We make pool equipment for a large manufacturer that sells it under its own name and reopens the price every year. Its customers own in-ground pools of up to 80,000 L. They want the floor, walls and waterline cleaned without a hose or a trailing cord. We need a cordless robotic pool cleaner in the middle price class.

The price talks mean that bought components need standard mounting faces, so that we can change their source. Visible colours should be changeable without altering the rest of the machine.

One person lowers the cleaner in and lifts it out by hand, still full of water. They empty the debris at the poolside without tools. Worn scrubbing and traction parts must be replaceable by the owner. The machine lives in chlorinated or salt water and dries in full sun. Children may be near it on the deck, so nothing may turn out of water.

| Need | Target or limit |
|---|---|
| Yearly volume | 20,000 |
| Width × length × height | at most 450 × 450 × 300 mm |
| Dry mass | at most 10 kg |
| Running time | 2 h at 60 W mean |
| Battery and existing charger | 25.9 V nominal; 29.4 V, 3 A |
| Protection | IP68, 2.5 m deep |
| Surface cleaned per charge | 100 m² |
| Where it cleans | floor, walls, waterline |
| Debris held | at least 2.5 L, 1 kg wet |
| Particles kept | all above 200 µm |
| Drain covers passed | 250 mm wide, 12 mm high |
| Lifting load, full of water | 155 N |
| Emptying | no tools |
| Out of water | no powered motion |

# The design

**What two hours and 100 m² ask for**

Two hours at 60 W is 120 Wh. Fourteen 18650 cells, seven in series and two in parallel, give 25.9 V × 5.2 Ah = 135 Wh. A single string of seven would last about 1.1 h.

Random travel needs overlap, so I plan on three passes, or 300 m². The brush sweeps 276 mm, which asks for 300 / 0.276 / 120 = 9.1 m/min. The wheels turn at 143°/s (23.8 rpm) and advance the track 494 mm per turn. That gives 11.8 m/min, or about 390 m² swept in two hours before turns are counted.

**Gripping a wall**

Four bare wheels are cheaper than tracks, but a step nose between the axles would catch the belly. A track carries the machine across that edge. The hull's side skirts and brush housings end 14 mm up; at 5.5 and 10 mm they would strike a 12 mm drain cover met off centre. How much grit reaches the gears under the shorter skirts has to be tested. Steering with water jets would save two motors, but it would give no positive drive at the waterline. I use two tracks, each with its own gearmotor, and steer by their speed difference.

A propeller throws water out of the top and so presses the tracks onto the surface. At an estimated 250 L/min through a 60 mm duct with a 12 mm hub, the water leaves at 1.5 m/s. The thrust is 4.17 kg/s × 1.54 m/s = 6.4 N. The machine should therefore weigh very little in water. I trim for about 4 N, with a steel plate low in the hull and two foam floats above the brush. The trim is an estimate to be tested: every 100 g of error in mass moves it by 1 N.

**One dry box in a flooded hull**

Separate pods for the battery and three motors would need four static seals and wet cable joints between them. Sealing the whole hull would add far more buoyancy. Instead, one glass-filled polypropylene box holds the motors, battery and board behind one gasket. The outside pressure at 2.5 m, about 25 kPa, pushes its cover shut.

Each 8 mm drive shaft passes a twin-lip seal. The faster pump shaft passes two, with grease between them. A relief valve opens outward at 0.3 bar if a cell fails.

The order from front to rear is brush, dry box, debris basket. Stacked on the box, the same basket would end at 144 + 170 = 314 mm, over the height limit. A flatter basket there would have to make room for the upright pump.

**Clean water through the propeller**

Water enters a floor slot, lifts a silicone flap and passes through a basket with 180 µm mesh. Then it reaches the propeller. A pump ahead of the basket would chop leaves and clog on them.

At 3,000 rpm, 250 L/min and 0.03 bar, the duty suits an axial propeller rather than a centrifugal wheel. Its hydraulic power is 3,000 Pa × 0.0042 m³/s = 13 W, from a 40 W motor. The 58 mm propeller runs with about 1 mm of radial gap. The grille above it twists out for clearing.

**From motor to track and brush**

A 20-tooth pinion drives a 92-tooth ring inside the front wheel. The motor's 0.6 N m becomes 2.76 N m, or 2.4 N m after losses. At the track's 78.6 mm pitch radius that is 31 N per side.

The same wheel turns the brush through gears of 40, 22 and 18 teeth, 2.2 times as fast. The fin tips move at 16.6 m/min against 11.8 m/min for the track, so they sweep dirt back to the intake. If the brush takes 0.3 N m, it costs 0.67 N m at the wheel and leaves about 22 N per side. Grip limits the climb before torque does.

At the 5 N m peak the ring tooth carries 5 / 0.069 = 72 N. On an 8 mm face of module 1.5 the pinion root sees about 72 / (8 × 1.5 × 0.32) = 19 MPa, under a third of acetal's yield strength of about 65 MPa. Fatigue, with only 2.1 mm of rim behind the roots, is still to be worked out. The pinion's hub runs in a polyethylene bush in the hull wall. Two pegs in the hull floor line the dry box up with these bushes.

**Lifting and emptying**

The handle is part of the top cover, with a hand slot about 203 × 40 mm below its rounded rim. The handle's rear edge lies 28 mm ahead of the cover's front screws, so 155 N straight up puts at least 155 × 138 / 110 = 194 N on that pair, whose threads must be tested. Flaps in the hull floor let the water out.

Behind the cover a latched lid opens 105° on curved arms, and the basket lifts straight out. Lid and basket carry no cables.

**Tools that pay at 20,000 a year**

At this volume nearly every plastic piece is injection moulded. Shell pieces have 2.5 mm walls, 0.6° draft where they need it, and screw bosses on the hidden side. White, blue and grey ASA takes the sun and can change colour by piece. Sun would still age the ABS crossbar and the latch's natural acetal pad. The shaded hull is ABS, with slides for its axle and screw bosses.

The tracks are moulded TPU loops. Brush mats, flaps and gasket are pressed silicone. Simple shapes stay simple: the brush tube is sawn from extrusion, and the ballast is blanked from sheet. Wetted metal is 316 steel; how it and the acetal gears last in chlorinated or salt water needs a test.

**Bought parts and leads**

The pump motor has a NEMA 17 face. The gearmotors have a 37 mm face with four M3 holes. No standard covers that face; a second source has to be found. Three M8 connectors with 3, 6 and 4 poles serve the charging socket, switch and sonar, so their plugs cannot be swapped. Two electrodes on the box cover allow motor power only while water joins them.

**Building and repairing it**

The dry box is built and leak-tested alone, then screwed into the hull from below. Brush, gears, wheels and tracks follow from outside. The floats and basket go in, the three leads are plugged in, and the finished top closes the hull.

For service, the wheel covers snap off and the brush mat unbuttons in place. The side panels' hooks have backs sloped at about 45°, so that the panels pull off from outside and free the tracks; square backs would let go only from inside the hull. Their hold has to be tested.

**Check against the brief**

| Target | Verdict |
|---|---|
| 20,000 a year | Processes suit it; not costed |
| Size | Met: 395 × 389 × 259 mm |
| Mass | 9 kg estimated, within the limit; to be weighed |
| 2 h at 60 W | Met when new: 135 Wh gives 2.2 h |
| Battery and charger | Met: 25.9 V pack, 29.4 V and 3 A charging |
| IP68 at 2.5 m | To be tested |
| 100 m² | To be tested; 390 m² gross sweep |
| Floor, walls, waterline | To be tested |
| Debris | Volume met: about 3.0 L; 1 kg load to be tested |
| Above 200 µm | Missed at the intake joint, the seams of the top, the air vents and the panels' hook windows |
| Drain covers | Straddled, they clear: the lowest rigid part between the tracks is 14 mm up, and the tracks stand 302 mm apart. Off centre, a track has to climb the cover: to be tested. Missed just outside the tracks, where the panels and wheel covers are only 9.8 and 10.5 mm up |
| 155 N lift | To be tested on the handle |
| Tool-free emptying | Met |
| No motion out of water | Missed: water left in the lifted hull still joins the electrodes until it has drained below them |

Four weak spots remain:

- **Wall grip.** With 6.4 N of thrust and 4 N of weight, the tracks need a friction coefficient of 0.63, unless suction under the hull helps. At the estimated 9 kg, that weight also needs 9 − 0.4 = 8.6 L of displacement, which has to be measured. Each 100 mL lifted clear at the waterline adds 1 N, for which trim and thrust must still be worked out.
- **Filter bypass.** The basket fits over the intake throat with about 0.6 mm of gap all round. Some unfiltered water passes there. The gap is there so that the basket drops in freely. The pump draws from the whole hull, so some also enters through the seams of the top, the gaps round the latch pad, the air vents and the side panels' hook windows, where about 7 × 2.6 mm stays open between the prongs.
- **Grille.** Its slots are at most 5.1 mm wide, so the 5.6 mm test finger for children under three cannot reach the blades through them; slots of 10.6 mm would admit it. They leave about 18 cm² open instead of 21 cm², so the thrust has to be tested. On the deck, the electrodes alone guard the tracks, the brush and, once the grille is twisted out or the lid is open, the blades. Under the open lid, fingers can reach them through the 13 mm gap below the pump duct.
- **Battery ageing.** Once the pack has lost about 11% of its capacity, it no longer runs for two hours. Cells of 3.5 Ah would fit and give 181 Wh; the buyer has to name the life wanted.

**Still to be changed**

The model below has none of these changes yet. All hold up its release, the first for children's safety:

1. Move the electrodes to the outside of the hull, where trapped water cannot join them; work out a place that stays wet at the waterline and a sealed way in for their lead; test the cut-off on lifting and at the waterline. Bar the gap below the pump duct to the 5.6 mm finger, and cut the motors when the grille is out or the lid open.
2. Seal the throat, seams and latch pad with silicone lips, cap the hook windows inside the hull and fit the air vents with light flaps that open outward, as fine mesh holds air back once wet; test that the basket still drops in and that the hull still fills without trapped air and drains.
3. Raise the lower edges of panels and wheel covers above 12 mm; mould the crossbar in ASA and the latch in UV-stabilised acetal.

design.py (build123d, millimetres) builds the pieces and their assembly, and ends with product, the parts list, where each made piece names the folder of its shop programs. Its other words: bodies: what moves as one, the first standing still; joins: how the copies of a body hold; joints: a tree, each at 0 in the pose drawn; after: joints that move first; holds_by: the pair that keeps a setting, or hand, or load; stops: copies that meet at the end of a range; couples: gears, screws, belts and cables; rolls: how it runs on the floor; cables: drawn only; order: each copy with the way it comes from, and how far; show: about six seconds of the product at work; comes_out: pulls right out; along: threaded on before the wire is fixed; limbs: a latch, tab or flap that bends as part of its piece; carries: the load of its use; yearly: how many are made in a year; spec: the ratings, loads, sizes and flows of such a product; drives: what moves each axis; tools: tool points with their payload. Part 1 of 3:

FILE: design.py
"""Cordless tracked pool cleaner. The brush leads toward -y; +x is the robot's left."""
import functools
import math

from build123d import *


SIDES = (1, -1)
WALL = 2.5
DRAFT = 0.6

# Running gear. Heights named _H run outward along an axle, from the tub's side face.
WIDTH = 395
SIDE_X = 143
AXLE_Y, AXLE_Z = 105, 86
FACE_H = WIDTH / 2 - SIDE_X
TRACK_H = (8, 48.5)
TRACK_IN_R, TRACK_OUT_R, TRACK_PITCH_R = 76.5, 80.5, 78.6
TREADS, TREAD_START = 63, 0.95
TRACK_TEETH, WHEEL_TEETH, TRACK_TOOTH_DEPTH = 111, 60, 3
TRACK_STRETCH = 1.5  # the loop is drawn as moulded, so much short at each end; the wheels stretch it by 0.7%
GUIDE_H, GUIDE_DEPTH = (37, 43), 6  # the teeth end in guide lugs, which run between the wheel's rim and its cover
RIM_H, WEB_H, HUB_H = (9.5, 43.5), (22, 25), (2, 34)
AXLE_D, BUSH_D, AXLE_H = 24, 30, 34.4
KEY_W, KEY_L = 3, 8
HOOKS, HOOK_R, HOOK_W, RIM_IN_R, SNAP_DEPTH, SNAP_H = 5, 56, 12, 71, 0.6, 40
COVER_R, COVER_FACE_R, COVER_ANGLE = 75.5, 67, 21
PETALS, PETAL_DEPTH, SLOT_DEPTH = 5, 6, 3.5
PANEL_H, PANEL_HALF, PANEL_CROWN, ARCH_R = (44.5, 53.5), 76, (49, 52.5), (COVER_R + 1.7, 94)
PANEL_POST, PANEL_POST_H = (38, 52), 30
PANEL_HOOK, PANEL_HOOK_W, PANEL_BARB = 45, 14, 0.8

# Gears
MODULE, BACKLASH = 1.5, 0.25
RING_TEETH, PINION_TEETH, HUB_TEETH, IDLER_TEETH, BRUSH_TEETH = 92, 20, 40, 22, 18
GEAR_H, PINION_H = (1.2, 8.7), (11, 19)
PINION_ANGLE, PINION_HUB_D, IDLER_PIN_D = -30, 15, 8
PINION_BUSH_D, PINION_BUSH_H = 19, (-3.5, 8)

# Brush
BRUSH_Y, BRUSH_Z, BRUSH_R = -148, 49, 49.8  # the soft fins bend back about 1 mm as they sweep the floor; they are drawn straight
FINS, FIN_T, FLAPS, SLIT_W = 24, 1.4, 5, 1.4
BRUSH_X = (3, 137)
PLUG_R, PLUG_T = 35, 4
FLOOD_WINDOWS, FLOOD_ANGLE, FLOOD_R = 6, 44, 25.6  # in each end plug: the rollers fill as the robot sinks, and drain as it is lifted
TUBE_D, TUBE_T = 63, 3
STUD_D, STUDS, MAT_GAP = 5, [(s * 15, 23 * k) for s in SIDES for k in range(-2, 3)], 0.6  # angle and place of the studs that close the mat
JOURNAL_D, BRUSH_BUSH_D, BRUSH_BUSH_L, HEX_AF, HEX_L = 12, 16, 5.5, 10, 12
SUPPORT_T, SUPPORT_HUB_L, SUPPORT_TOP, SUPPORT_SCREWS_Y = 3.2, 15, 116, (-144, -126)
BRUSH_AXLE_L, BUSH_GRIP = 34, 3
GEAR_SCREW_H = -3
BRUSH_AXLE_D, AXLE_BORE, AXLE_CHAMFER, AXLE_GROOVE = JOURNAL_D - 0.2, 7, 0.8, (11, 2)
BELLY_Z, HOOD_R = 14, 53  # the side skirts and brush housings end at BELLY_Z, 2 mm over a drain cover
HOUSING_R = BRUSH_Z - BELLY_Z

# Tub
FLOOR_Z, RIM_Z, TUB_T = 20, AXLE_Z + TRACK_OUT_R, 3.2  # floor and wall
TUB_FRONT, TUB_FRONT_Z, TUB_CORNER, TUB_REAR = -158, 125, 131, 161
FLANGE_X = 150
BAR_Y, BAR_Z, BAR_SCREW = (-179.5, -171.5), (110.5, 125.2), (137.5, 119.5)
NOSE_SCREW, NOSE_TAB_Y = (98, 118.5), -168
TAIL_SCREW, TAIL_Y = (65, 155), 171
INTAKE_Y, INTAKE, INTAKE_TOP = 84, (175, 39), 44
SKIRT_Y, SKIRT_Z, SKIRT_PLUGS = 106, 3, [(40 * k, 9) for k in range(-2, 3)]
PLUG_HOLE_D, RUBBER_T = 4, (1.5, 3)  # for the pull-through plugs of flaps and skirt; their leaves and roots
SPRUE_Y, SPRUE_HOLE_D = -10, 8  # the sprue is drilled out, under the ballast
DRAIN, DRAIN_SIZE, DRAIN_PLUGS = (118, 89), (16, 48), [(-14, y) for y in (-18, 0, 18)]
FLOAT_AT, FLOAT_SIZE, FLOAT_PEG_X, FLOAT_PEG_D, FLOAT_PEG_Z = (60, -125), (72, 28, 44), 24, 12, 132

# Skin. The side wall leans in above FOOT_Z; its rear corners turn about CORNER at the foot and grow rounder above.
FOOT_X, FOOT_Z, CORNER = 147, 168, (98, 124.5)
WALL_LEAN, WALL_BOW, CORNER_GROWTH = 0.09, 0.0028, 0.18
# y, crown, half width of the sunk centre panel, its edge, its ridge, height at ROOF_X[0], ROOF_X[1] and ROOF_X[2]
ROOF_X = (101, 117.5, 142)
ROOF = [
    (-184, 241.5, 63, 239, 237.5, 228.5, 219.5, 192),
    (-154, 242, 65, 240, 239, 233.5, 224.5, 194),
    (-124, 242.5, 67, 241, 240.5, 238.5, 231.5, 198),
    (-84, 242.5, 71, 240.5, 240.5, 239.5, 234, 200),
    (-44, 242, 74, 239, 240, 239, 233.5, 201),
    (-4, 241, 74, 237, 239, 237, 231.5, 202),
    (30, 239, 72, 235, 238, 235, 229.5, 203),
    (85, 235.5, 66, 231.5, 236, 232, 227, 206),
    (124, 233, 57, 230, 234.5, 229.5, 225, 208),
    (142, 231, 53, 228.5, 232, 227, 222.5, 207.5),
    (159, 223.5, 51, 222, 223.5, 220, 217, 204),
    (185, 207, 49, 206, 206, 204, 202, 191),
]
BROW = [(-139.5, 157), (-140.5, 177), (-145, 194), (-160, 219.5), (-174.5, 235), (-176, 251)]  # front edge of the handle, y and z
LINER_RIM, LINER_END = 3, -127.2
LINER_TAB = (136, 10, 2, 4)  # x, width, thickness and length of the tabs that stand in the body shell
# y, crown, shoulder x and z, flank x, foot x
SCOOP = [(-180, 239.5, 110, 230, 147, 157), (-164, 236.5, 102, 226, 135, 143), (-148, 233.5, 96, 224, 119, 129), (-138, 231.5, 89, 223, 100, 110), (-127, 229.5, 80, 222, 78, 84)]
LEDGE_Z, SEAM_START, SEAM_Y, SEAM_Z, LID_Z, SEAM_GAP = 170.5, -78, 30, 192.5, (205.5, 210), 0.5
WAIST = [(-60, 147.8, 176), (-15, 145.2, 184), (30, 143.2, 192.5), (70, 141.3, 199.5), (110, 140.3, 203), (150, 141.5, 199)]  # hollow of the flank: y, and x and z of its crease
SEAM_BOW, KNEE_R, NOSE_EDGE_R = (26, 9), 8, 7
CHEEK, CHEEK_R, LIP_Z, LIP_CORNER_R = (-133, 125.5), 45, 125.5, 17
RECESS_X, RECESS_Z, RECESS_Y, RECESS_LEAN = 117.5, 129, -141, 0.27
NOSE = [(0, -174), (44, -174), (90, -165.5), (114.5, -146), (114.5, -129)]
NOSE_Z, NOSE_LEAN, NOSE_BACK = (122, 222), 7, -91
DECK_RISE = [(-179, 190), (-161, 193), (-144, 198.5), (-128, 205), (-109, 212.5), (-84, 220)]
DECK_FALL = [(0, 0), (28, 0), (55, -8), (82, -15), (105, -18), (130, -22)]
SLOT_TOP, SLOT_FOOT = (246, 104, -127, -82), (193, 89, -124.5, -112)  # z, half length, front, back
SLOT_EDGE_R = 4
VENTS, VENT_D = [(-109, -126), (40, -134), (109, -126)], 4.5
PUMP_Y, GRILLE_D, GRILLE_Z, GRILLE_SPOKES = -22.5, 62, (227, 242), 6
BAYONET_Z, BAYONET_PEG, BAYONET_TURN = (230, 233), (1.7, 5), 26
WELL, WELL_D, WELL_Z = (99, -49), 31.5, 225
SENSOR_Z, SENSOR_D = 174, 23
PANEL_HOLE_D = 16  # M16 x 1 panel thread
TOWERS, TOWER_Z = [(s * 124, y) for s in SIDES for y in (-99, 11)], 197
LINER_SCREW, LINER_RIB_Y = (98, 222.5), -139.5
LINER_RIBS = [(18, 238.8), (54, 237)]  # x, and the height at which they bear on the top cover
TONGUE_X, TONGUE_Y, TONGUE_Z = 138.4, (-133, -5), 148
HATCH = (115, 153)
GATE_PAD, COVER_GATE_PAD = (147.3, -10), (146.8, -100)  # flats for the moulds' gates, behind the track

# Charge cap, button and sensor
CAP_H, CAP_RING, CAP_KNURLS = 26, (10.5, 15), 30
CAP_THREAD, CAP_PITCH, CAP_THREAD_L, SOCKET_FLANGE_T = 22, 1.5, 12, 3  # M22 x 1.5
SWITCH_HEAD = (21, 8)
SONAR_D, SONAR_H, SONAR_FLANGE = 10, 3, (19, 1)
PANEL_THREAD_L, PANEL_BODY_L = 12, 22

# Lid hinge and catch
HINGE_X, HINGE_Y, HINGE_Z, PIN_D, PIN_L = 70, 1, 224, 4, 14
ARM_R, ARM_W, ARM_T, ARM_SCREWS_Y, LID_BOSS_Z, LID_OPEN = 38.5, 9, 4.5, (57, 73), 218, 105
ARM_SOLE = (10, 4.4)
BRACKET_SCREWS_Y, BRACKET_Z, BRACKET_T = (-26, -13), 222, 4.4
LATCH_SCREW, LATCH_W, LATCH_T, LATCH_FOOT_T, LATCH_BARB, LATCH_PRESS = (9, 144.5), 36, 1.6, 3, 1.5, 11
LATCH_Y, LATCH_BEND_Z, LATCH_EDGE_Y, LATCH_PAD = (150.2, 157), 195, 159.5, (166.5, 220.5)
LID_NOTCH_Y, LID_LIP = 156, (40, 172)

# Dry box
BOX_Y, BOX_IN, BOX_R, BOX_Z, BOX_T = -35, (234, 102), 9, (36, 140), 4
GASKET_D, GROOVE, GROOVE_DEPTH, BOX_SCREW_OUT, BOX_FLANGE = 3, (2, 5.8), 2.3, 10, 14.5
BOX_FEET = [(s * 85, BOX_Y + k * 30) for s in SIDES for k in SIDES]
BOX_PEG_X, BOX_PEG_D, BOX_PEG_Z = 60, 8, 33  # two pegs under the motor shafts line the box up with the pinion bushes
BALLAST = (196, 84, 3)
MOTOR_X, MOTOR_SEAT_X, MOTOR_D, MOTOR_PCD, MOTOR_PILOT_D, MOTOR_SHAFT_D, MOTOR_SHAFT_L = 116, 121, 37, 31, 12, 8, 21.5
DRIVE_SEAL, DRIVE_SEAL_X = (8, 16, 5), 118.5
TURRET, PUMP_Z = (104, 58), 189
PUMP_SIZE, PUMP_L, PUMP_PITCH, PUMP_PILOT_D, PUMP_SHAFT_D, PUMP_SHAFT_L = 42, 60, 31, 22, 5, 28  # NEMA 17 face
PUMP_SEAL, PUMP_SEAL_Z, PUMP_SEALS = (5, 12, 5), PUMP_Z + 4.5, 2  # in tandem, with grease between
IMPELLER_D, BLADES, BLADE_Z, DUCT_D, DUCT_Z = 58, 3, 215, 60, 206
DUCT_FEET = [(s * 40, k * 14) for s in SIDES for k in SIDES]
CONNECTORS = {"Charge": (86, 0), "Switch": (-86, 0), "Sonar": (0, -72)}  # M8 x 1 sockets to IEC 61076-2-104
RELIEF, ELECTRODES = (86, -62), [(-51, -62), (-75, -62)]  # a rib of the cover parts the two electrodes
PORT_D, PORT_L, CONNECTOR_H, LEAD_PLUG = 12, 12, 11.5, (8, 6, 26)  # M12 x 1 in the cover; the plug's thread, its length, and the plug's height
PACK_Y, PACK, CELL_D, CELL_PITCH, PACK_BOARD = -10, (140, 41, 69), 18.6, 19.5, (110, 5, 45)
PAD_T, STRAP_W, STRAP_T, STRAP_SCREW_X, STRAP_Y, STRAP_Z = 3, 20, 1, 81, -4, 50
BOARD, BOARD_Y, BOARD_Z = (150, 64, 1.6), -46, 115
BOARD_HOLES = [(s * 69, k * 26) for s in SIDES for k in SIDES]
SOCKETS = {"pack": (-32, 25), "charge": (-32, 10), "button": (-52, 25), "sonar": (-36, -26), "water": (-50, -26), "left": (68, 0), "right": (-68, 0), "pump": (36, 25)}
BLADE_STATIONS = [(4, 4, 5.5), (14, 9, 5.5), (23, 14, 5.5), (30, 17, 5.3)]  # radius, half chord, half rise
BLADE_T, IMPELLER_HUB_D = 2, 12
TAP_L, SHAFT_INSIDE, GEARHEAD_L, MOTOR_L = 8, 12, 28, 72
CABLE_D = 4.5

# Filter basket
BASKET_Y, BASKET, BASKET_Z, BASKET_T, BASKET_DRAFT = 96.5, (224, 101), (30, 197), 2.5, 1.5
WINDOW_Z, WINDOW_SPAN, WINDOW_BAR, MESH_T, MESH_LAP = (44, 171), (190, 66), 5, 0.5, 4
TOP_WINDOW, TOP_WINDOW_Y, TOP_PITCH = (43.5, 24), 25, 48.5
CHIMNEY_Z, FLAP, FLAP_FOLD, FLAP_PLUGS = 58, (178, 42), -9, [(30 * (k - 2.5), -14) for k in range(6)]
KNUCKLE, KNUCKLE_R, BASKET_OPEN = (52, 202), 4, 100  # y and z of the basket lid's hinge
CATCH_W, CATCH_Z, CATCH_DEPTH, TAB_W, TAB_T, TAB_PULL = 22, 175, 1.8, 36, 1.7, 7
GRIP_W, GRIP_T, GRIP_Z, BASKET_RIB = 14, 3.5, 228.5, (1.8, 10)  # 25 mm of room for four fingers

# Worked out
FRONT_AXLE = (-AXLE_Y, AXLE_Z)
LOOP_Y = AXLE_Y - TRACK_STRETCH
TILT = math.tan(math.radians(DRAFT))


def polar(r, angle, centre=(0, 0)):
    return centre[0] + r * math.cos(math.radians(angle)), centre[1] + r * math.sin(math.radians(angle))


def bearing(a, b):
    return math.degrees(math.atan2(b[1] - a[1], b[0] - a[0]))


def lid_seam(y):
    return LID_Z[0] + (LID_Z[1] - LID_Z[0]) * (y - SEAM_Y) / (TAIL_Y - SEAM_Y)


PINION_AT = polar(MODULE * (RING_TEETH - PINION_TEETH) / 2, PINION_ANGLE, FRONT_AXLE)
BRUSH_AT = (BRUSH_Y, BRUSH_Z)
HUB_SPAN, IDLER_SPAN, BRUSH_SPAN = MODULE * (HUB_TEETH + IDLER_TEETH) / 2, MODULE * (IDLER_TEETH + BRUSH_TEETH) / 2, math.dist(FRONT_AXLE, BRUSH_AT)
IDLER_AT = polar(HUB_SPAN, bearing(FRONT_AXLE, BRUSH_AT) - math.degrees(math.acos((HUB_SPAN**2 + BRUSH_SPAN**2 - IDLER_SPAN**2) / (2 * HUB_SPAN * BRUSH_SPAN))), FRONT_AXLE)
BOX_SCREWS = [(s * (BOX_IN[0] / 2 + BOX_SCREW_OUT), BOX_Y + k * 43) for s in SIDES for k in (-1, 0, 1)] + [(42 * (k - 2.5), BOX_Y + s * (BOX_IN[1] / 2 + BOX_SCREW_OUT)) for s in SIDES for k in range(6)]
MOTOR_HOLES = [polar(MOTOR_PCD / 2, 45 + 90 * k) for k in range(4)]
PUMP_HOLES = [(s * PUMP_PITCH / 2, k * PUMP_PITCH / 2) for s in SIDES for k in SIDES]
SENSOR_PLANE = Plane((0, NOSE[0][1] + (SENSOR_Z - NOSE_Z[0]) * math.tan(math.radians(NOSE_LEAN)), SENSOR_Z), (1, 0, 0), (0, *polar(1, 180 - NOSE_LEAN)))
BASKET_LEAN = math.tan(math.radians(BASKET_DRAFT))
PLUG_H = BRUSH_X[1] - SIDE_X
IDLE_SEAT = SUPPORT_HUB_L / 2 + 1.3 - BRUSH_X[0]
TUBE_L = BRUSH_X[1] - BRUSH_X[0] - 2 * PLUG_T
BOX_FLOOR = BOX_Z[0] + BOX_T
GROOVE_Z = BOX_Z[1] - GROOVE_DEPTH
FEET_Z = FLOOR_Z + TUB_T + BALLAST[2]
SEAL_TOP = PUMP_SEAL_Z + PUMP_SEALS * PUMP_SEAL[2]
BOX_PEGS = [(s * BOX_PEG_X, PINION_AT[0]) for s in SIDES]
IMPELLER_SEAT = PUMP_Z + PUMP_SHAFT_L - BLADE_Z
STRAP_X, STRAP_TOP, STRAP_END, STRAP_R = PACK[0] / 2 + 1, BOX_FLOOR + PAD_T + PACK[2] - 1, STRAP_SCREW_X + 6, 1.5
PAD = (PACK[0] + 0.8, PACK[1] + 0.8)
LONG_MESH, END_MESH = ((span + 2 * MESH_LAP, WINDOW_Z[1] - WINDOW_Z[0] + 2 * MESH_LAP) for span in WINDOW_SPAN)
TOP_MESH = (3 * TOP_PITCH + TOP_WINDOW[0] + 2 * MESH_LAP, TOP_WINDOW[1] + 2 * MESH_LAP)
BASKET_TOP = BASKET_Z[1] + BASKET_T
BARB_Z = lid_seam(LATCH_EDGE_Y) - WALL - 0.7

# Thread-forming screws for plastics: diameter, pilot hole, clearance hole, boss
SMALL, MEDIUM, LARGE = (2.9, 2.3, 3.3, 6.5), (3.5, 2.8, 4, 7.5), (4.2, 3.4, 4.6, 8.5)
PILOT, CLEAR, BOSS = 1, 2, 3

ALONG_X = Plane.YZ
FORWARD = Plane.XZ


# Features that many pieces share

def outline(points, z=0):
    """A closed wire through corners (x, y) or (x, y, radius)."""
    ends = []
    for before, p, after in zip(points[-1:] + points[:-1], points, points[1:] + points[:1]):
        at = Vector(p[0], p[1], z)
        if len(p) < 3:
            ends.append((at, None, at))
            continue
        u, v = ((Vector(q[0], q[1], z) - at).normalized() for q in (before, after))
        half = math.radians(u.get_angle(v)) / 2
        ends.append((at + u * (p[2] / math.tan(half)), at + (u + v).normalized() * (p[2] / math.sin(half) - p[2]), at + v * (p[2] / math.tan(half))))
    edges = []
    for (a, mid, b), following in zip(ends, ends[1:] + ends[:1]):
        edges += [Edge.make_three_point_arc(a, mid, b)] if mid is not None else []
        edges += [Edge.make_line(b, following[0])] if (following[0] - b).length > 1e-6 else []
    return Wire(edges)


def inset(points, d):
    """The same corners, d further in."""
    way = math.copysign(1, sum(a[0] * b[1] - a[1] * b[0] for a, b in zip(points, points[1:] + points[:1])))
    out = []
    for before, p, after in zip(points[-1:] + points[:-1], points, points[1:] + points[:1]):
        u, v = Vector(p[0] - before[0], p[1] - before[1]).normalized(), Vector(after[0] - p[0], after[1] - p[1]).normalized()
        k = way * d / (1 + u.dot(v))
        radius = [max(p[2] - d * way * math.copysign(1, u.cross(v).Z), 0.3)] if len(p) > 2 else []
        out.append((p[0] - k * (u.Y + v.Y), p[1] + k * (u.X + v.X), *radius))
    return out


def rect(w, h, r=0, at=(0, 0)):
    return [(at[0] + i * w / 2, at[1] + j * h / 2, *([r] if r else [])) for i, j in ((-1, -1), (1, -1), (1, 1), (-1, 1))]


def mirrored(half):
    """Corners for x >= 0, and then their mirror images."""
    return half + [(-p[0], *p[1:]) for p in half[::-1] if p[0]]


def sketch(points, z=0, plane=Plane.XY):
    return plane * Face(outline(points, z))


def walled(foot, head):
    """The solid between two outlines, with true planes and cones for walls wherever they allow it."""
    faces = [Face(foot), Face(head)]
    for a, b in zip(foot.edges(), head.edges()):
        if a.geom_type == GeomType.LINE and (a % 0).cross(b % 0).length < 1e-9:
            faces.append(Face(Wire.make_polygon([a @ 0, a @ 1, b @ 1, b @ 0])))
        elif a.geom_type == GeomType.CIRCLE and (a.arc_center - b.arc_center).cross(Vector(0, 0, 1)).length < 1e-7 and abs(a.length / a.radius - b.length / b.radius) < 1e-7:
            faces.append(Face.revolve(Edge.make_line(a @ 0, b @ 0), math.degrees(a.length / a.radius), Axis(a.arc_center, (a @ 0 - a.arc_center).cross(a % 0))))
        else:
            faces.append(Face.make_surface_from_curves(a, b))
    solid = Solid(Shell(faces))
    return solid.fix()


def pad(points, z0, z1, draft=DRAFT, plane=Plane.XY, top=None):
    """An outline at z0, drawn to z1 and narrowing by the draft on its way."""
    if not draft and not top:
        return plane * Solid.extrude(sketch(points, z0), (0, 0, z1 - z0))
    return plane * walled(outline(points, z0), outline(top or inset(points, abs(z1 - z0) * math.tan(math.radians(draft))), z1))


def post(d, z0, z1, at=(0, 0), draft=DRAFT, plane=Plane.XY):
    """A round boss or hole of diameter d at z0, narrowing by the draft toward z1."""
    base, h = Plane((*at, z0), (1, 0, 0), (0, 0, math.copysign(1, z1 - z0))), abs(z1 - z0)
    return plane * (Solid.make_cone(d / 2, d / 2 - h * math.tan(math.radians(draft)), h, base) if draft else Solid.make_cylinder(d / 2, h, base))


def hole(d, z0, z1, at=(0, 0), plane=Plane.XY):
    return post(d, z0, z1, at, 0, plane)


def pilot(screw, z0, z1, at=(0, 0), plane=Plane.XY):
    """The cored hole in which a screw forms its thread, with its mouth at z0."""
    return post(screw[PILOT] + 0.1, z0, z1, at, 0.52, plane)


def lead_in(d, z, way, at=(0, 0), plane=Plane.XY, size=0.5):
    """The chamfer in the mouth of a hole that runs from z toward way."""
    return post(d + 2 * size + 0.2, z - way * 0.1, z + way * (size + 0.2), at, 45, plane)


def block(x0, x1, y0, y1, z0, z1):
    return Solid.make_box(abs(x1 - x0), abs(y1 - y0), abs(z1 - z0), Plane((min(x0, x1), min(y0, y1), min(z0, z1))))


def half_section(points):
    """Radii and heights, ready to revolve about z."""
    return sketch(list(points), 0, Plane.XZ)


def turned(points):
    return Solid.revolve(half_section(points), 360, Axis.Z)


def fair(points, z=0):
    """A fair curve, steered by its control points."""
    spans = len(points) - 3
    return Edge.make_bspline([(*p[:2], z) for p in points], [0] * 3 + list(range(spans + 1)) + [spans] * 3, 3)


def closed(curve, *corners):
    way = [curve @ 1, *(Vector(*c, (curve @ 0).Z) for c in corners), curve @ 0]
    return Wire([curve, *(Edge.make_line(a, b) for a, b in zip(way, way[1:]))])


def between(rows, y):
    """The row at y, on curves that pass through the rows and never overshoot them."""
    rates = [[(v - u) / (b[0] - a[0]) for u, v in zip(a, b)] for a, b in zip(rows, rows[1:])]
    slopes = [rates[0], *([2 * p * q / (p + q) if p * q > 0 else 0 for p, q in zip(a, b)] for a, b in zip(rates, rates[1:])), rates[-1]]
    k = min(max(sum(r[0] <= y for r in rows) - 1, 0), len(rates) - 1)
    h = rows[k + 1][0] - rows[k][0]
    t = (y - rows[k][0]) / h
    return [(1 + 2 * t) * (1 - t) ** 2 * a + t * (1 - t) ** 2 * h * p + t * t * (3 - 2 * t) * b + t * t * (t - 1) * h * q for a, b, p, q in zip(rows[k], rows[k + 1], slopes[k], slopes[k + 1])]


def gear_outline(teeth, z, less=0.0, ring=False):
    """Involute teeth of 20 degrees, one on +x. For a ring gear it is the room inside, with a gap on +x."""
    pitch = MODULE * teeth / 2
    base = pitch * math.cos(math.radians(20))
    tip, root = (pitch + 1.25 * MODULE - less, pitch - 0.9 * MODULE - less) if ring else (pitch + MODULE - less, pitch - 1.25 * MODULE - less)
    involute = lambda r: math.tan(a := math.acos(min(base / r, 1))) - a
    thick = math.pi * MODULE / 2 + (BACKLASH if ring else -BACKLASH) / 2 - 2 * less
    half = lambda r: math.degrees(thick / (2 * pitch) + involute(pitch) - involute(r))
    radii, edges = (root, pitch, tip), []
    for k in range(teeth):
        a = 360 * k / teeth
        up, down = [(*polar(r, a - half(r)), z) for r in radii], [(*polar(r, a + half(r)), z) for r in radii[::-1]]
        edges += [Edge.make_three_point_arc(*up), Edge.make_line(up[2], down[0]), Edge.make_three_point_arc(*down), Edge.make_line(down[2], (*polar(root, a + 360 / teeth - half(root)), z))]
    return Wire(edges)


def toothed(teeth, z0, z1, ring=False):
    """Gear teeth from z0 to z1; over 8 mm long they take draft."""
    if abs(z1 - z0) <= 8:
        return Solid.extrude(Face(gear_outline(teeth, z0, 0, ring)), (0, 0, z1 - z0))
    less = abs(z1 - z0) * TILT
    return Solid.make_loft([gear_outline(teeth, z0, -less / 2, ring), gear_outline(teeth, z1, less / 2, ring)], ruled=True)


def flatted(d, z0, z1, play=0.0):
    """A motor shaft with its flat, from its end at z0; with play, the cored hole that takes it."""
    draft = 0.52 * bool(play)
    return post(d + play, z0, z1, draft=-draft) & pad(rect(2 * d, 2 * d, at=(play / 2 - 0.6 * d, 0)), z0, z1, -draft)


def rubber_plug(wall):
    """A plug that is pulled through its hole from z = 0 until its head springs out behind the wall."""
    r = PLUG_HOLE_D / 2
    return turned([(0, 0), (r - 0.05, 0), (r - 0.05, wall), (r + 0.7, wall), (r + 0.7, wall + 0.5), (r - 0.8, wall + 3.5), (0, wall + 3.5)])


# The skin. Each body takes the depth w below the outer face: 0 is the outside, WALL the inside.

@functools.cache
def side_walls(w):
    def plan(z):
        rise = max(z - FOOT_Z, 0)
        foot = FOOT_X + max(FOOT_Z - z, 0) * TILT - w * math.hypot(1, (WALL_LEAN + 2 * WALL_BOW * rise) * (rise > 0))
        x = foot - WALL_LEAN * rise - WALL_BOW * rise**2
        return outline(mirrored([(x, -200), (x, CORNER[1] + x - CORNER[0], foot - CORNER[0] + CORNER_GROWTH * rise * (1 + w / 30))]), z)
    return Solid.make_loft([plan(FOOT_Z + 20 * k) for k in range(5)]), Solid.make_loft([plan(110), plan(FOOT_Z)], ruled=True)


@functools.cache
def roof(w):
    def section(y):
        _, crown, panel_x, panel_z, ridge_z, *heights = between(ROOF, y)
        flank, shoulder, eave = (Vector(x, z) for x, z in zip(ROOF_X, heights))
        panel, ridge, down = Vector(panel_x, panel_z), Vector(panel_x + 9, ridge_z), (eave - shoulder).normalized()
        bow = Vector(panel_x / 2, crown - (crown - panel_z) / 6)
        half = [eave + down * 22, eave, shoulder + down * 5, shoulder, shoulder + (flank - shoulder) * 0.3, flank, ridge + (flank - ridge) * 0.15, ridge, panel, panel + (bow - panel) * 0.1, bow, Vector(0, crown)]
        depth = w * math.hypot(1, (between(ROOF, y + 1)[1] - between(ROOF, y - 1)[1]) / 2)
        half = [(p.X, p.Y) for p in half]
        beyond = (half[0][0] + down.X * 5, half[0][1] + down.Y * 5)
        points = inset(mirrored([beyond] + half), depth)[1:-1]
        return FORWARD * closed(fair(points, -y), (points[-1][0], 150), (points[0][0], 150))
    return Solid.make_loft([section(ROOF[0][0] + (ROOF[-1][0] - ROOF[0][0]) * k / 30) for k in range(31)])


@functools.cache
def skin(w):
    body = (side_walls(w)[0] & roof(w)).solid()
    return body if w else body.fillet(KNEE_R, [e for e in max(body.faces(), key=lambda f: f.center().Z).edges() if e.center().Y > ROOF[0][0] + 1])


def behind_brow(w):
    """All that lies more than w behind the handle's front edge."""
    return ALONG_X * Solid.extrude(Face(closed(fair([(y + w, z + w * 0.6) for y, z in BROW], -170), (200, 270), (200, 160))), (0, 0, 340))


@functools.cache
def scoop(w):
    """The mouth under the handle, w larger all round."""
    def section(y, crown, shoulder_x, shoulder_z, flank_x, foot_x):
        half = [(foot_x + 1, 150), (foot_x, 160), ((foot_x + flank_x) / 2, 185), (flank_x, 205), (shoulder_x, shoulder_z), (shoulder_x * 0.6, crown - 0.5), (0, crown)]
        return FORWARD * closed(fair(inset(mirrored(half), -w * 0.85)[1:-1], -y - w * 0.75))
    return Solid.make_loft([section(*between(SCOOP, SCOOP[0][0] + (SCOOP[-1][0] - SCOOP[0][0]) * k / 6)) for k in range(7)])


@functools.cache
def deck(w):
    """All below the humped floor of the handle's mouth."""
    ends = DECK_RISE[0][0], DECK_RISE[-1][0]
    rows = [between(DECK_RISE, ends[0] + (ends[1] - ends[0]) * k / 6) for k in range(7)]
    return Solid.make_loft([FORWARD * closed(fair([(x, z + fall - w * 1.06) for x, fall in mirrored(DECK_FALL[::-1])], -y), (-DECK_FALL[-1][0], 120), (DECK_FALL[-1][0], 120)) for y, z in rows])


@functools.cache
def nose(w):
    def plan(z):
        back = (z - NOSE_Z[0]) * math.tan(math.radians(NOSE_LEAN)) / (NOSE[-1][1] - NOSE[0][1])
        side = (z - NOSE_Z[0]) * 0.02
        half = [(x - side * x / NOSE[-1][0], y + (NOSE[-1][1] - y) * back) for x, y in NOSE[::-1]]
        points = inset(mirrored([(half[0][0], NOSE_BACK - side)] + half), w)
        return closed(fair(points[1:-1], z), points[-1], points[0])
    body = (Solid.make_loft([plan(NOSE_Z[0] - w), plan(NOSE_Z[1])], ruled=True) & deck(w)).solid()
    return body.fillet(NOSE_EDGE_R - w, [e for e in max(body.faces(), key=lambda f: f.center().Z).edges() if e.center().Y < NOSE_BACK - 8])


@functools.cache
def waist(w):
    """The hollow in the left flank, between the crease and the track, w deeper."""
    def section(y, x, z):
        curve = fair([(x - w - 0.3, z + 14), (x - w, z - (z - FOOT_Z) * 0.3), (x - w + 0.3, FOOT_Z + (z - FOOT_Z) * 0.35 - w * 0.3), (FOOT_X + 1.5 - w, FOOT_Z - 1 - w * 0.3)], -y)
        return FORWARD * closed(curve, (160, FOOT_Z - 1 - w * 0.3), (160, z + 14))
    return Solid.make_loft([section(*row) for row in WAIST])


@functools.cache
def shell_body(w):
    """The body shell, with its stepped top ledge, its nose and the towers that carry the top cover."""
    front = CHEEK[0] - CHEEK_R
    profile = [(front, 100), (190, 100), (190, lid_seam(190)), (SEAM_Y + 0.5, LID_Z[0]), (SEAM_Y + 0.2, SEAM_Z), (SEAM_START, LEDGE_Z), (front, LEDGE_Z, CHEEK_R)]
    recess = mirrored([(RECESS_X - 2, RECESS_Z, 12), (RECESS_X + 1, 190)])
    body = side_walls(w)[0].fuse(side_walls(w)[1]) & pad(inset(profile, w), -170, 170, 0, ALONG_X)
    body -= pad(inset(recess, -w), 100, 200, 0, FORWARD) & pad([(-260, 100), *[(RECESS_Y + w + (z - LEDGE_Z) * RECESS_LEAN, z) for z in (100, 200)], (-260, 200)], -170, 170, 0, ALONG_X)
    body -= [waist(w), waist(w).mirror(Plane.YZ)]
    return body.fuse(nose(w), *[post(13 - 2 * w, TOWER_Z - w, 160, at, -DRAFT) for at in TOWERS]).clean()


def below_shell(d):
    """All under the lower edge of the body shell, raised by d."""
    apron = mirrored([(TAIL_SCREW[0] + 14, TAIL_SCREW[1] - 8, 8), (TAIL_SCREW[0] + 30, RIM_Z + 10)])
    corner = inset(mirrored([(FOOT_X + 1, LIP_Z, LIP_CORNER_R), (FOOT_X + 1, 200)]), d)
    rear = block(-250, 250, -AXLE_Y, 250, 50, RIM_Z + d) - pad(inset(apron, d), -260, -TUB_REAR, 0, FORWARD)
    arches = [hole(2 * (TRACK_OUT_R + 0.6 + d), s * 134, s * 250, FRONT_AXLE, ALONG_X) for s in SIDES]
    lip = block(-250, 250, -260, -AXLE_Y, 50, LIP_Z + LIP_CORNER_R - 3) - pad(corner, 0, 270, 0, FORWARD)
    return rear.fuse(lip, block(-250, 250, -260, 250, 50, 120), *arches).clean()


def sensor_hole():
    middle = SENSOR_PLANE.from_local_coords((0, 0, -WALL / 2))
    return hole(PANEL_HOLE_D + 0.6, -middle.Y - 6, 200, (0, middle.Z), FORWARD)


def make_body_shell():
    hatch = mirrored([(HATCH[0] - 10, NOSE_BACK - 4, 10), (HATCH[0] - 10, SEAM_Y + 6), (HATCH[0], SEAM_Y + 12), (HATCH[0], HATCH[1], 12)])
    tongue = lambda s: rect(1.8, TONGUE_Y[1] - TONGUE_Y[0], at=(s * TONGUE_X, sum(TONGUE_Y) / 2))
    with BuildPart() as part:
        add(shell_body(0))
        add([shell_body(WALL), below_shell(0), pad(hatch, 165, 235, top=inset(hatch, -0.7))], mode=Mode.SUBTRACT)
        add([pad(tongue(s), TONGUE_Z, 215, -DRAFT) & shell_body(WALL / 2) for s in SIDES])
        add(pad(rect(2, 18, at=(GATE_PAD[0] - 1, GATE_PAD[1])), RIM_Z, RIM_Z + 2, 0))
        for s in SIDES:  # tabs behind the crossbar
            add(pad(rect(18, WALL + 0.2, at=(s * NOSE_SCREW[0], NOSE_TAB_Y - WALL / 2)), RECESS_Z - 1, NOSE_SCREW[1] - 5.5))
            add(hole(MEDIUM[CLEAR], -NOSE_TAB_Y - 1, -NOSE_TAB_Y + 4, (s * NOSE_SCREW[0], NOSE_SCREW[1]), FORWARD), mode=Mode.SUBTRACT)
            add(hole(MEDIUM[CLEAR], -TAIL_Y - 5, -TAIL_Y + 2, (s * TAIL_SCREW[0], TAIL_SCREW[1]), FORWARD), mode=Mode.SUBTRACT)
        add([hole(MEDIUM[CLEAR], TOWER_Z - 4, TOWER_Z + 1, at) for at in TOWERS], mode=Mode.SUBTRACT)
        add([sensor_hole(), *liner_tabs(0.15)], mode=Mode.SUBTRACT)
        add(pad(rect(LATCH_W + 4, 20, at=(0, LATCH_EDGE_Y - 10)), BARB_Z, 215, -DRAFT), mode=Mode.SUBTRACT)  # the latch catches under this edge
    return part.part


def seam_plan(gap, z0=160, z1=260):
    """All ahead of the seam between top cover and lid, which bows back round the outlet."""
    half = [(0, SEAM_Y + SEAM_BOW[1] + gap), (SEAM_BOW[0] * 0.6, SEAM_Y + SEAM_BOW[1] + gap, 20), (SEAM_BOW[0] + 2, SEAM_Y + gap, 6), (200, SEAM_Y + gap), (200, -250)]
    points = mirrored(half[1:])
    lean = math.copysign(TILT, -gap)
    return pad(inset(points, lean * (z0 - LID_Z[0])), z0, z1, top=inset(points, lean * (z1 - LID_Z[0])))


def below_cover(d):
    rise = (SEAM_Z - LEDGE_Z) / (SEAM_Y - SEAM_START)
    return pad([(-260, 100), (100, 100), (100, SEAM_Z + rise * (100 - SEAM_Y) + SEAM_GAP + d), (SEAM_START, LEDGE_Z + SEAM_GAP + d), (-260, LEDGE_Z + SEAM_GAP + d)], -250, 250, 0, ALONG_X)


def hand_slot(w):
    """The funnel behind the handle, w larger all round."""
    top, foot = (rect(2 * x + 2.1 * w, back - front + 2.2 * w, (back - front + 2.2 * w) / 2 - 1, (0, (front + back) / 2 + 0.1 * w)) for _, x, front, back in (SLOT_TOP, SLOT_FOOT))
    return pad(top, SLOT_TOP[0], SLOT_FOOT[0], top=foot)


def below_slot(d):
    """Where the funnel ends: just over the deck, and open toward the handle's mouth."""
    _, crown, x, z, flank, _ = SCOOP[-1]
    mouth = closed(fair(inset(mirrored([(flank + 7, 170), (flank + 6, 180), (flank + 3, 205), (x, z), (x * 0.6, crown - 0.5), (0, crown)]), -d)[1:-1], -SLOT_TOP[2] + 8))
    return [deck(-SEAM_GAP - d) & block(-111, 111, SLOT_TOP[2] - 8, SLOT_TOP[3] - 6, 180, 236), FORWARD * Solid.extrude(Face(mouth), (0, 0, -17))]


def wells(w):
    return [post(WELL_D + 2 * w - 0.6 * w, WELL_Z - w, 255, (s * WELL[0], WELL[1]), -16) for s in SIDES]


def hanging_boss(screw, z, at):
    """A screw boss that rises from z into the roof.."""
    return post(screw[BOSS], z, 250, at, -DRAFT) - pilot(screw, z, 250, at)


def make_top_cover():
    bosses = [hanging_boss(MEDIUM, TOWER_Z, at) for at in TOWERS]
    bosses += [hanging_boss(SMALL, BRACKET_Z, (s * HINGE_X, y)) for s in SIDES for y in BRACKET_SCREWS_Y]
    bosses += [post(GRILLE_D + 3.6, BAYONET_Z[0], 250, (0, PUMP_Y), -DRAFT)]  # the grille's collar
    ribs = [pad(rect(10, 1.8, at=(s * (LINER_SCREW[0] + 0.5), LINER_RIB_Y + 0.9)), LINER_SCREW[1] - 3.5, 245, -DRAFT) - scoop(WALL) for s in SIDES]
    stops = [pad(rect(10, 1.8, at=(s * HINGE_X, SEAM_Y - 7)), HINGE_Z + ARM_W / 2, 245, -DRAFT) for s in SIDES]
    with BuildPart() as room:
        add(skin(WALL))
        add([hand_slot(WALL), *wells(WALL), *ribs, *stops], mode=Mode.SUBTRACT)
        add(bosses, mode=Mode.SUBTRACT)
    with BuildPart() as part:
        add(skin(0))
        add(behind_brow(LINER_RIM) & seam_plan(-SEAM_GAP / 2), mode=Mode.INTERSECT)
        add(below_cover(0), mode=Mode.SUBTRACT)
        add(room.part, mode=Mode.SUBTRACT)
        add([hand_slot(0), *wells(0)], mode=Mode.SUBTRACT)
        rims = max(part.faces().filter_by(lambda f: f.center().Z > 230 and f.normal_at().Z > 0), key=lambda f: f.area).inner_wires()
        fillet(max(rims, key=lambda w: w.length).edges(), SLOT_EDGE_R)
        for cut in below_slot(0):
            add(cut, mode=Mode.SUBTRACT)
        add([hole(PANEL_HOLE_D + 0.3, WELL_Z - 4, WELL_Z + 1, (s * WELL[0], WELL[1])) for s in SIDES], mode=Mode.SUBTRACT)
        add(post(GRILLE_D + 0.3, BAYONET_Z[0], 250, (0, PUMP_Y), -DRAFT), mode=Mode.SUBTRACT)
        add([pad(rect(BAYONET_PEG[0] + 1, BAYONET_PEG[1], at=(s * (GRILLE_D - BAYONET_PEG[0] + 1) / 2, PUMP_Y)), *BAYONET_Z) for s in SIDES])
        add(pad(rect(2, 20, at=(COVER_GATE_PAD[0] - 1, COVER_GATE_PAD[1])), LEDGE_Z + SEAM_GAP, LEDGE_Z + SEAM_GAP + 2, 0))
        add([post(VENT_D, 250, 220, at, -DRAFT) for at in VENTS], mode=Mode.SUBTRACT)
        for s in SIDES:  # notches for the liner's screws
            notch = [(s * LINER_SCREW[0] + x, LINER_SCREW[1] + z, *r) for x, z, *r in mirrored([(1.8, -7), (1.65, 1.65, 1.5)])]
            add(pad(notch, -LINER_RIB_Y - 3, -LINER_RIB_Y + 1, 0, FORWARD), mode=Mode.SUBTRACT)
    return part.part


def behind_liner(d):
    return block(-200, 200, LINER_END - d, 250, 100, 300) + hand_slot(WALL + 0.3 + d)


def liner_tabs(play=0.0):
    x, wide, thick, long = LINER_TAB
    return [pad(rect(wide + 2 * play, thick + 2 * play, at=(s * x, BROW[1][0] + 1.6)), LEDGE_Z + 2, LEDGE_Z - long, 0) for s in SIDES]


def make_handle_liner():
    screws, foot, rib_end = [(s * LINER_SCREW[0], LINER_SCREW[1]) for s in SIDES], 0.1 - LINER_RIB_Y, LINER_END - 2.8
    with BuildPart() as rim:
        add(skin(0))
        add(behind_brow(0) - behind_brow(LINER_RIM - 0.2), mode=Mode.INTERSECT)
    with BuildPart() as part:
        add(scoop(WALL - 0.3) & (behind_brow(1) - behind_liner(0)))
        add([post(10, foot, 166, at, -DRAFT, FORWARD) & behind_brow(1) for at in screws])
        add([pad([(-171, 220), (-171, z), (rib_end, z - 0.5), (rib_end, 220)], -100, 100, 0, ALONG_X) & pad(rect(1.2, 60, at=(s * x, 230)), -rib_end, 175, -DRAFT, FORWARD) for x, z in LINER_RIBS for s in SIDES])
        add(skin(WALL + 0.3), mode=Mode.INTERSECT)
        add(rim.part)
        add(scoop(0), mode=Mode.SUBTRACT)
        add(below_cover(0), mode=Mode.SUBTRACT)
        add(nose(-0.4), mode=Mode.SUBTRACT)
        add(liner_tabs())
        add([cut for at in screws for cut in (post(6.4, foot + WALL, 185, at, -DRAFT, FORWARD), hole(3.3, foot, foot + WALL, at, FORWARD))], mode=Mode.SUBTRACT)
    return part.part


def below_lid(d):
    return pad([(-50, 100), (250, 100), (250, lid_seam(250) + d), (-50, lid_seam(-50) + d)], -250, 250, 0, ALONG_X)


def latch_window():
    """The notch in the lid's rear edge, in which the latch's pad stands free.."""
    return pad(rect(LATCH_W + 3, 100, 2, (0, LID_NOTCH_Y + 50)), LID_Z[0], 240, -DRAFT)


def make_lid():
    bosses = [(s * HINGE_X, y) for s in SIDES for y in ARM_SCREWS_Y] + [(s * LATCH_SCREW[0], LATCH_SCREW[1]) for s in SIDES]
    with BuildPart() as room:
        add(skin(WALL))
        add([hanging_boss(SMALL, LID_BOSS_Z, at) for at in bosses], mode=Mode.SUBTRACT)
        add([pad(rect(1.4, 30, at=(s * 30, BASKET_Y)), GRIP_Z + 0.6, 250, -DRAFT) for s in SIDES], mode=Mode.SUBTRACT)  # they hold the basket down by its grip
    with BuildPart() as part:
        add(skin(0))
        add(seam_plan(SEAM_GAP + 0.3), mode=Mode.SUBTRACT)
        add([pad(rect(LATCH_W, 16, 4, (s * LID_LIP[0], LID_LIP[1] - 8)), LID_Z[1] - 1, LID_Z[1] + WALL) for s in SIDES])  # finger lips
        add(latch_window(), mode=Mode.SUBTRACT)
        add(below_lid(0), mode=Mode.SUBTRACT)
        add(room.part, mode=Mode.SUBTRACT)
    return part.part


# Fittings on the skin

def bayonet_slot():
    """Seen along x: the way in from below, and the track with the pip behind which the peg stays.."""
    low, high, half = BAYONET_Z[0] - GRILLE_Z[0] - 0.05, BAYONET_Z[1] - GRILLE_Z[0] + 0.05, BAYONET_PEG[1] / 2 + 0.1
    middle = GRILLE_D / 2 * math.sin(math.radians(BAYONET_TURN))
    near, far = middle - half - 1.2, middle + half + 0.4
    return [(-half, low), (half, low), (half + 0.7, low + 0.35), (half + 2.5, low), (near - 0.8, low), (near, low - 0.8), (near, -1), (far, -1), (far, high), (-half, high)]


def make_grille():
    """It twists out by its spokes, so that the impeller can be cleared from above."""
    high, r = GRILLE_Z[1] - GRILLE_Z[0], GRILLE_D / 2
    with BuildPart() as part:
        revolve(half_section([(r - 2.1, 0), (r, 0), (r - 0.2, high), (r - 1.9, high)]), Axis.Z)
        with PolarLocations(0, 2):
            add(pad(bayonet_slot(), r / 2, r + 1, 0, ALONG_X), mode=Mode.SUBTRACT)
        for ring in (3, 9.7, 16.4, 23.1):  # close enough to keep out a child's finger, and 3 mm low, so that fingertips can push the spokes
            revolve(half_section([(ring - 0.95, high - 7), (ring + 0.95, high - 7), (ring + 0.85, high - 3), (ring - 0.85, high - 3)]), Axis.Z)
        with PolarLocations(0, GRILLE_SPOKES):
            add(pad(rect(1.9, r - 4, at=(0, (r + 2) / 2)), high - 7, high, 1.2))
    return part.part


def make_charge_cap():
    r = CAP_THREAD / 2
    with BuildPart() as part:
        revolve(half_section([(r + 0.3, 0), (14.1, 0), (14.3, CAP_RING[0]), (14.3, CAP_RING[0] + 0.5), (14.2, CAP_RING[1]), (12.8, CAP_RING[1]), (12.4, CAP_H, 1.5), (3, CAP_H), (2.9, CAP_H + 2.5), (1.3, CAP_H + 2.5), (1.2, CAP_H + 5), (0, CAP_H + 5),
                              (0, CAP_H + 0.5), (1.2, CAP_H + 0.5), (1.5, CAP_H - WALL), (r - 1.05, CAP_H - WALL), (r - 0.95, CAP_THREAD_L + 2.5), (r - 0.75, CAP_THREAD_L + 2.5), (r - 0.75, CAP_THREAD_L), (r, CAP_THREAD_L), (r, 0.3)]), Axis.Z)
        with PolarLocations(14.6, CAP_KNURLS):
            add(pad(rect(1.8, 1.6), CAP_RING[0], CAP_RING[1] - 0.4, 2))
    return part.part


def make_button_cap():
    r, h = SWITCH_HEAD[0] / 2 - 0.2, SWITCH_HEAD[1]
    with BuildPart() as part:
        revolve(half_section([(r, 0), (12.5, 0), (12.3, h + 2.5, 1), (9.5, h + 2.5), (9, h + 1.2), (7.5, h + 1.2), (7, h + 2.4), (0, h + 2.8), (0, h), (r, h)]), Axis.Z)
    return part.part


def sonar_head(play=0.0):
    r, (flange, t) = SONAR_D / 2 + play, SONAR_FLANGE
    return [(flange / 2 + play, 0), (flange / 2 + play, t), (r, t), (r, SONAR_H), (0, SONAR_H)]


def make_sensor_cone():
    """Bonded on the sonar's head."""
    with BuildPart() as part:
        revolve(half_section([(0, 7.3), (0.8, 7.2), (SENSOR_D / 2 - 0.1, 1.2), (SENSOR_D / 2, 0), *sonar_head(0.04)]), Axis.Z)
    return part.part


def make_crossbar():
    """Drawn where it sits; it opens to the rear."""
    face = mirrored([(BAR_SCREW[0] - 4, BAR_Z[0]), (BAR_SCREW[0] - 4, BAR_Z[0] + 3), (BAR_SCREW[0] + 6, BAR_Z[0] + 3, 1), (BAR_SCREW[0] + 6, BAR_Z[1], 1)])
    back, front = -BAR_Y[1], -BAR_Y[0]
    arrow = [(x, BAR_Z[0] + z) for x, z in ((0.5, 2.5), (0.5, 11.2), (3.8, 7.9), (4.5, 8.6), (0, 13.1))]
    with BuildPart() as part:
        add(pad(face, back, front, 1, FORWARD))
        for x0, x1 in ((-131, -66.5), (-65, -0.75), (0.75, 65), (66.5, 131)):
            add(pad(rect(x1 - x0, BAR_Z[1] - BAR_Z[0] - 4, at=((x0 + x1) / 2, sum(BAR_Z) / 2)), back - 1, front - 2.2, 1, FORWARD), mode=Mode.SUBTRACT)
        for s in SIDES:
            at = (s * BAR_SCREW[0], BAR_SCREW[1])
            add([post(7.8, front + 1, back + WALL, at, 1, FORWARD), hole(MEDIUM[CLEAR], back - 1, front, at, FORWARD)], mode=Mode.SUBTRACT)
        extrude(sketch(mirrored(arrow), front - 0.4, FORWARD), 1, dir=(0, -1, 0), mode=Mode.SUBTRACT)
    return part.part


# Running gear. These pieces stand with z outward along their axle and z = 0 at the tub's side face.

def along_track(share, radius):
    """The place that is so far round the track from the top of the front wheel, with x pointing outward."""
    half_turn, straight = math.pi * radius, 2 * LOOP_Y
    s = share % 1 * 2 * (half_turn + straight)
    flip, s = divmod(s, half_turn + straight)
    return Rot(0, 0, 180 * flip) * Pos(-LOOP_Y + max(s - half_turn, 0), 0) * Rot(0, 0, 90 + 180 * min(s / half_turn, 1))


def oval(r):
    return rect(2 * (LOOP_Y + r), 2 * r, r)


def make_track():
    root, tip = TRACK_OUT_R - 0.5, AXLE_Z
    tread = pad([(root, -2.4), (tip, -1), (tip, 1), (root, 2.4)], *TRACK_H, 0) & pad([(root - 3, TRACK_H[0] + 0.3), (tip + 0.2, TRACK_H[0] + 0.3, 1.5), (tip + 0.2, TRACK_H[1] - 0.6, 4.5), (root - 3, TRACK_H[1] - 0.6)], -5, 5, 0, Plane.XZ)
    flanks = lambda depth, half: [(TRACK_IN_R - depth, -half), (TRACK_IN_R + 0.5, -2.1), (TRACK_IN_R + 0.5, 2.1), (TRACK_IN_R - depth, half)]
    tooth = pad(flanks(TRACK_TOOTH_DEPTH, 1.25), RIM_H[0] + 2.5, GUIDE_H[0], 0) + pad(flanks(GUIDE_DEPTH, 1), *GUIDE_H, 0)
    with BuildPart() as part:
        with BuildSketch(Plane.XY.offset(TRACK_H[0])):
            SlotCenterToCenter(2 * LOOP_Y, 2 * TRACK_OUT_R)
            SlotCenterToCenter(2 * LOOP_Y, 2 * TRACK_IN_R, mode=Mode.SUBTRACT)
        extrude(amount=TRACK_H[1] - TRACK_H[0])
        with Locations(*[along_track((k + TREAD_START) / TREADS, tip) for k in range(TREADS)]):
            add(tread)
        with Locations(*[along_track(k / TRACK_TEETH, TRACK_PITCH_R) for k in range(TRACK_TEETH)]):
            add(tooth)
    return part.part


def sector(points, angle):
    """Radii and heights, swept evenly to both sides of +x."""
    return Rot(0, 0, -angle / 2) * Solid.revolve(half_section(points), angle, Axis.Z)

def make_wheel():
    """Track sprocket with a ring gear for the pinion, a hub gear for the brush and hooks for the cover.."""
    groove, mid, bore = TRACK_IN_R - TRACK_TOOTH_DEPTH - 0.3, sum(WEB_H) / 2, BUSH_D / 2 + 0.15
    tip, shoulder, taper = TRACK_IN_R, GUIDE_H[0] - 0.5, lambda h: bore - (h - HUB_H[0]) * TILT
    hub_in, barb = MODULE * (HUB_TEETH / 2 - 1.25) - 2.2, HOOK_R + 0.15 + SNAP_DEPTH
    hook = [(HOOK_R - 2.1, WEB_H[1]), (HOOK_R - 0.15, WEB_H[1]), (HOOK_R, SNAP_H), (barb, SNAP_H), (barb, SNAP_H + 0.6), (HOOK_R - 0.6, RIM_H[1]), (HOOK_R - 1.7, RIM_H[1])]
    with BuildPart() as part:
        revolve(half_section([(60, RIM_H[0]), (tip - 0.4, RIM_H[0]), (tip, RIM_H[0] + 2), (groove, RIM_H[0] + 2), (groove - 0.25, shoulder), (RIM_IN_R, shoulder),
                              (RIM_IN_R - 0.2, WEB_H[1]), (bore + 1, WEB_H[1]), (bore + 1, WEB_H[0]), (60, WEB_H[0])]), Axis.Z)
        add(toothed(RING_TEETH, RIM_H[0], WEB_H[0], ring=True), mode=Mode.SUBTRACT)
        revolve(half_section([(bore + 2.5, WEB_H[0]), (taper(mid) + 2.8, WEB_H[1]), (taper(mid) + 2.6, HUB_H[1]), (taper(HUB_H[1]), HUB_H[1]), (taper(HUB_H[0] + 0.6), HUB_H[0] + 0.6), (bore + 0.6, HUB_H[0]), (bore + 2.2, HUB_H[0])]), Axis.Z)
        add(toothed(HUB_TEETH, WEB_H[0], GEAR_H[0]) - post(2 * hub_in, GEAR_H[0], WEB_H[0]))
        with PolarLocations(0, WHEEL_TEETH):
            add(pad([(groove - 1, -2.2), (tip, -1.35), (tip, 1.35), (groove - 1, 2.2)], RIM_H[0] + 2, shoulder, 0.5))
            add(pad([(RIM_IN_R + 0.1, -1.05), (tip - 0.3, -1.05), (tip - 0.3, 1.05), (RIM_IN_R + 0.1, 1.05)], shoulder, RIM_H[1], 0.5))
        with PolarLocations(0, HOOKS):
            add(sector([(HOOK_R - 0.15, WEB_H[0]), (65, WEB_H[0]), (65, WEB_H[1]), (HOOK_R - 0.15, WEB_H[1])], 24), mode=Mode.SUBTRACT)
            add(sector(hook, 16) & pad(rect(200, HOOK_W), WEB_H[1], RIM_H[1]))
        with PolarLocations(0, HOOKS, 180):
            add(pad(rect(RIM_IN_R - bore - 0.5, 2, at=((RIM_IN_R + bore + 2) / 2, 0)), WEB_H[1], HUB_H[1] - 2))
    return part.part


def make_wheel_bush():
    inner, outer = (lambda h: AXLE_D / 2 + 0.2 - h * TILT), (lambda h: BUSH_D / 2 - (h - HUB_H[0]) * TILT)
    with BuildPart() as part:
        revolve(half_section([(inner(0) + 0.5, 0), (19, 0), (19, HUB_H[0] - 0.3), (outer(HUB_H[0] - 0.3), HUB_H[0] - 0.3), (outer(AXLE_H - 0.6), AXLE_H - 0.6), (outer(AXLE_H) - 0.6, AXLE_H), (inner(AXLE_H), AXLE_H), (inner(0.5), 0.5)]), Axis.Z)
        with PolarLocations(inner(AXLE_H) - 0.6, 2):
            add(pad(rect(2.6, KEY_W - 0.2), AXLE_H, AXLE_H - KEY_L + 1))
    return part.part


def make_retaining_disc():
    with BuildPart() as part:
        revolve(half_section([(LARGE[CLEAR] / 2, AXLE_H), (20, AXLE_H), (19.9, AXLE_H + 3, 1), (LARGE[CLEAR] / 2, AXLE_H + 3)]), Axis.Z)
        with PolarLocations(AXLE_D / 2 - 2.2, 2, 90):
            add(pad(rect(3.2, KEY_W - 0.2), AXLE_H, AXLE_H - 3, 2))
    return part.part


def petal(w):
    rim = mirrored([(0, 6.5, 5), (17.5, 32, 30), (21.5, 48, 22), (13.5, 64, 3)])
    floor = mirrored([(0, 26, 12), (11.5, 35, 12), (15, 49, 16), (9, 60, 3)])
    top, low = ([(y, x, r) for x, y, r in inset(p, -w * k)] for p, k in ((rim, 0.9), (floor, 0.6)))
    return pad(top, FACE_H - w * 0.5, FACE_H - PETAL_DEPTH - w, top=low)


def spoke_slot(w):
    rim, floor = [(21, -1, 0.8), (64.5, -7.2, 2.5), (64.5, 7.2, 2.5), (21, 1, 0.8)], [(44, -1, 0.8), (61, -3.8, 1.5), (61, 3.8, 1.5), (44, 1, 0.8)]
    return pad(inset(rim, -w * 0.9), FACE_H - w * 0.5, FACE_H - SLOT_DEPTH - w, top=inset(floor, -w * 0.6))


def make_wheel_cover():
    t, seat, bead = WALL, RIM_H[1], HOOK_R + 0.15
    skirt = [(bead - 0.2, FACE_H - 1), (bead, RIM_H[1] + 0.5), (bead + 0.75, SNAP_H + 1), (bead + 0.75, SNAP_H + 0.3), (bead, SNAP_H - 0.1), (bead, SNAP_H - 0.8), (bead + 1, SNAP_H - 4), (bead + 1.8, SNAP_H - 4), (bead + 2.1, FACE_H - 1)]
    with BuildPart() as part:
        revolve(half_section([(0, FACE_H), (COVER_FACE_R, FACE_H), (COVER_R - 0.1, FACE_H - 1.5, 4), (COVER_R, seat), (COVER_R - t, seat), (COVER_R - t - 0.1, FACE_H - 1.1 - t, 1.5), (COVER_FACE_R - 0.2, FACE_H - t), (0, FACE_H - t)]), Axis.Z)
        revolve(half_section(skirt), Axis.Z)
        with PolarLocations(0, PETALS):
            add(petal(t))
        with PolarLocations(0, PETALS, 180 / PETALS):
            add(spoke_slot(t))
        with PolarLocations(0, PETALS):
            add(petal(0), mode=Mode.SUBTRACT)
        with PolarLocations(0, PETALS, 180 / PETALS):
            add(spoke_slot(0), mode=Mode.SUBTRACT)
    return part.part


def panel_body(w):
    """A crowned field between two raised wheel arches, w under its outer face."""
    top, (inner, outer), face = TRACK_IN_R - 0.3 - w, ARCH_R, PANEL_H[1] - w
    crown = Edge.make_three_point_arc(*[(y, h - w, -90) for y, h in ((-TRACK_IN_R, PANEL_CROWN[0]), (0, PANEL_CROWN[1]), (TRACK_IN_R, PANEL_CROWN[0]))])
    field = ALONG_X * Solid.extrude(Face(closed(crown, (TRACK_IN_R, 40), (-TRACK_IN_R, 40))), (0, 0, 180))
    arch = turned([(0, 40), (outer + 8 - w / 2, 40), (outer + 8 - w / 2, PANEL_CROWN[0] - 1 - w), (outer - w / 2, face, 4 - w), (0, face)])
    well = turned([(0, 20), (inner - 0.5 + w, 20), (inner + w, face - 1.5 + w / 2), (inner + 2 + w / 2, face), (inner + 2.5 + w / 2, face + 1), (0, face + 1)])
    body = field.fuse(*[Pos(s * AXLE_Y, 0) * arch for s in SIDES]) & pad(rect(2 * PANEL_HALF - 6 * w, 2 * top), PANEL_H[0] - bool(w), 60, 1)
    return body.cut(*[Pos(s * AXLE_Y, 0) * well for s in SIDES])


def panel_hook(k):
    """The outline of the upper or lower hook, whose two prongs snap through a window of the tub. Their sloped backs let the panel be pulled off."""
    neck, catch = PANEL_HOOK_W / 2 - 0.15, tub_inside_x(AXLE_Z + k * PANEL_HOOK) - SIDE_X
    tip = PANEL_HOOK_W / 2 + PANEL_BARB
    return mirrored([(3.2, 16, 2), (3.5, catch - 4.5), (neck - 0.8, catch - 4.5), (tip, catch - 1.3), (tip, catch - 0.9), (neck, catch + 0.1), (neck, 3), (tip + 0.1, 6), (tip + 0.6, PANEL_H[1])])
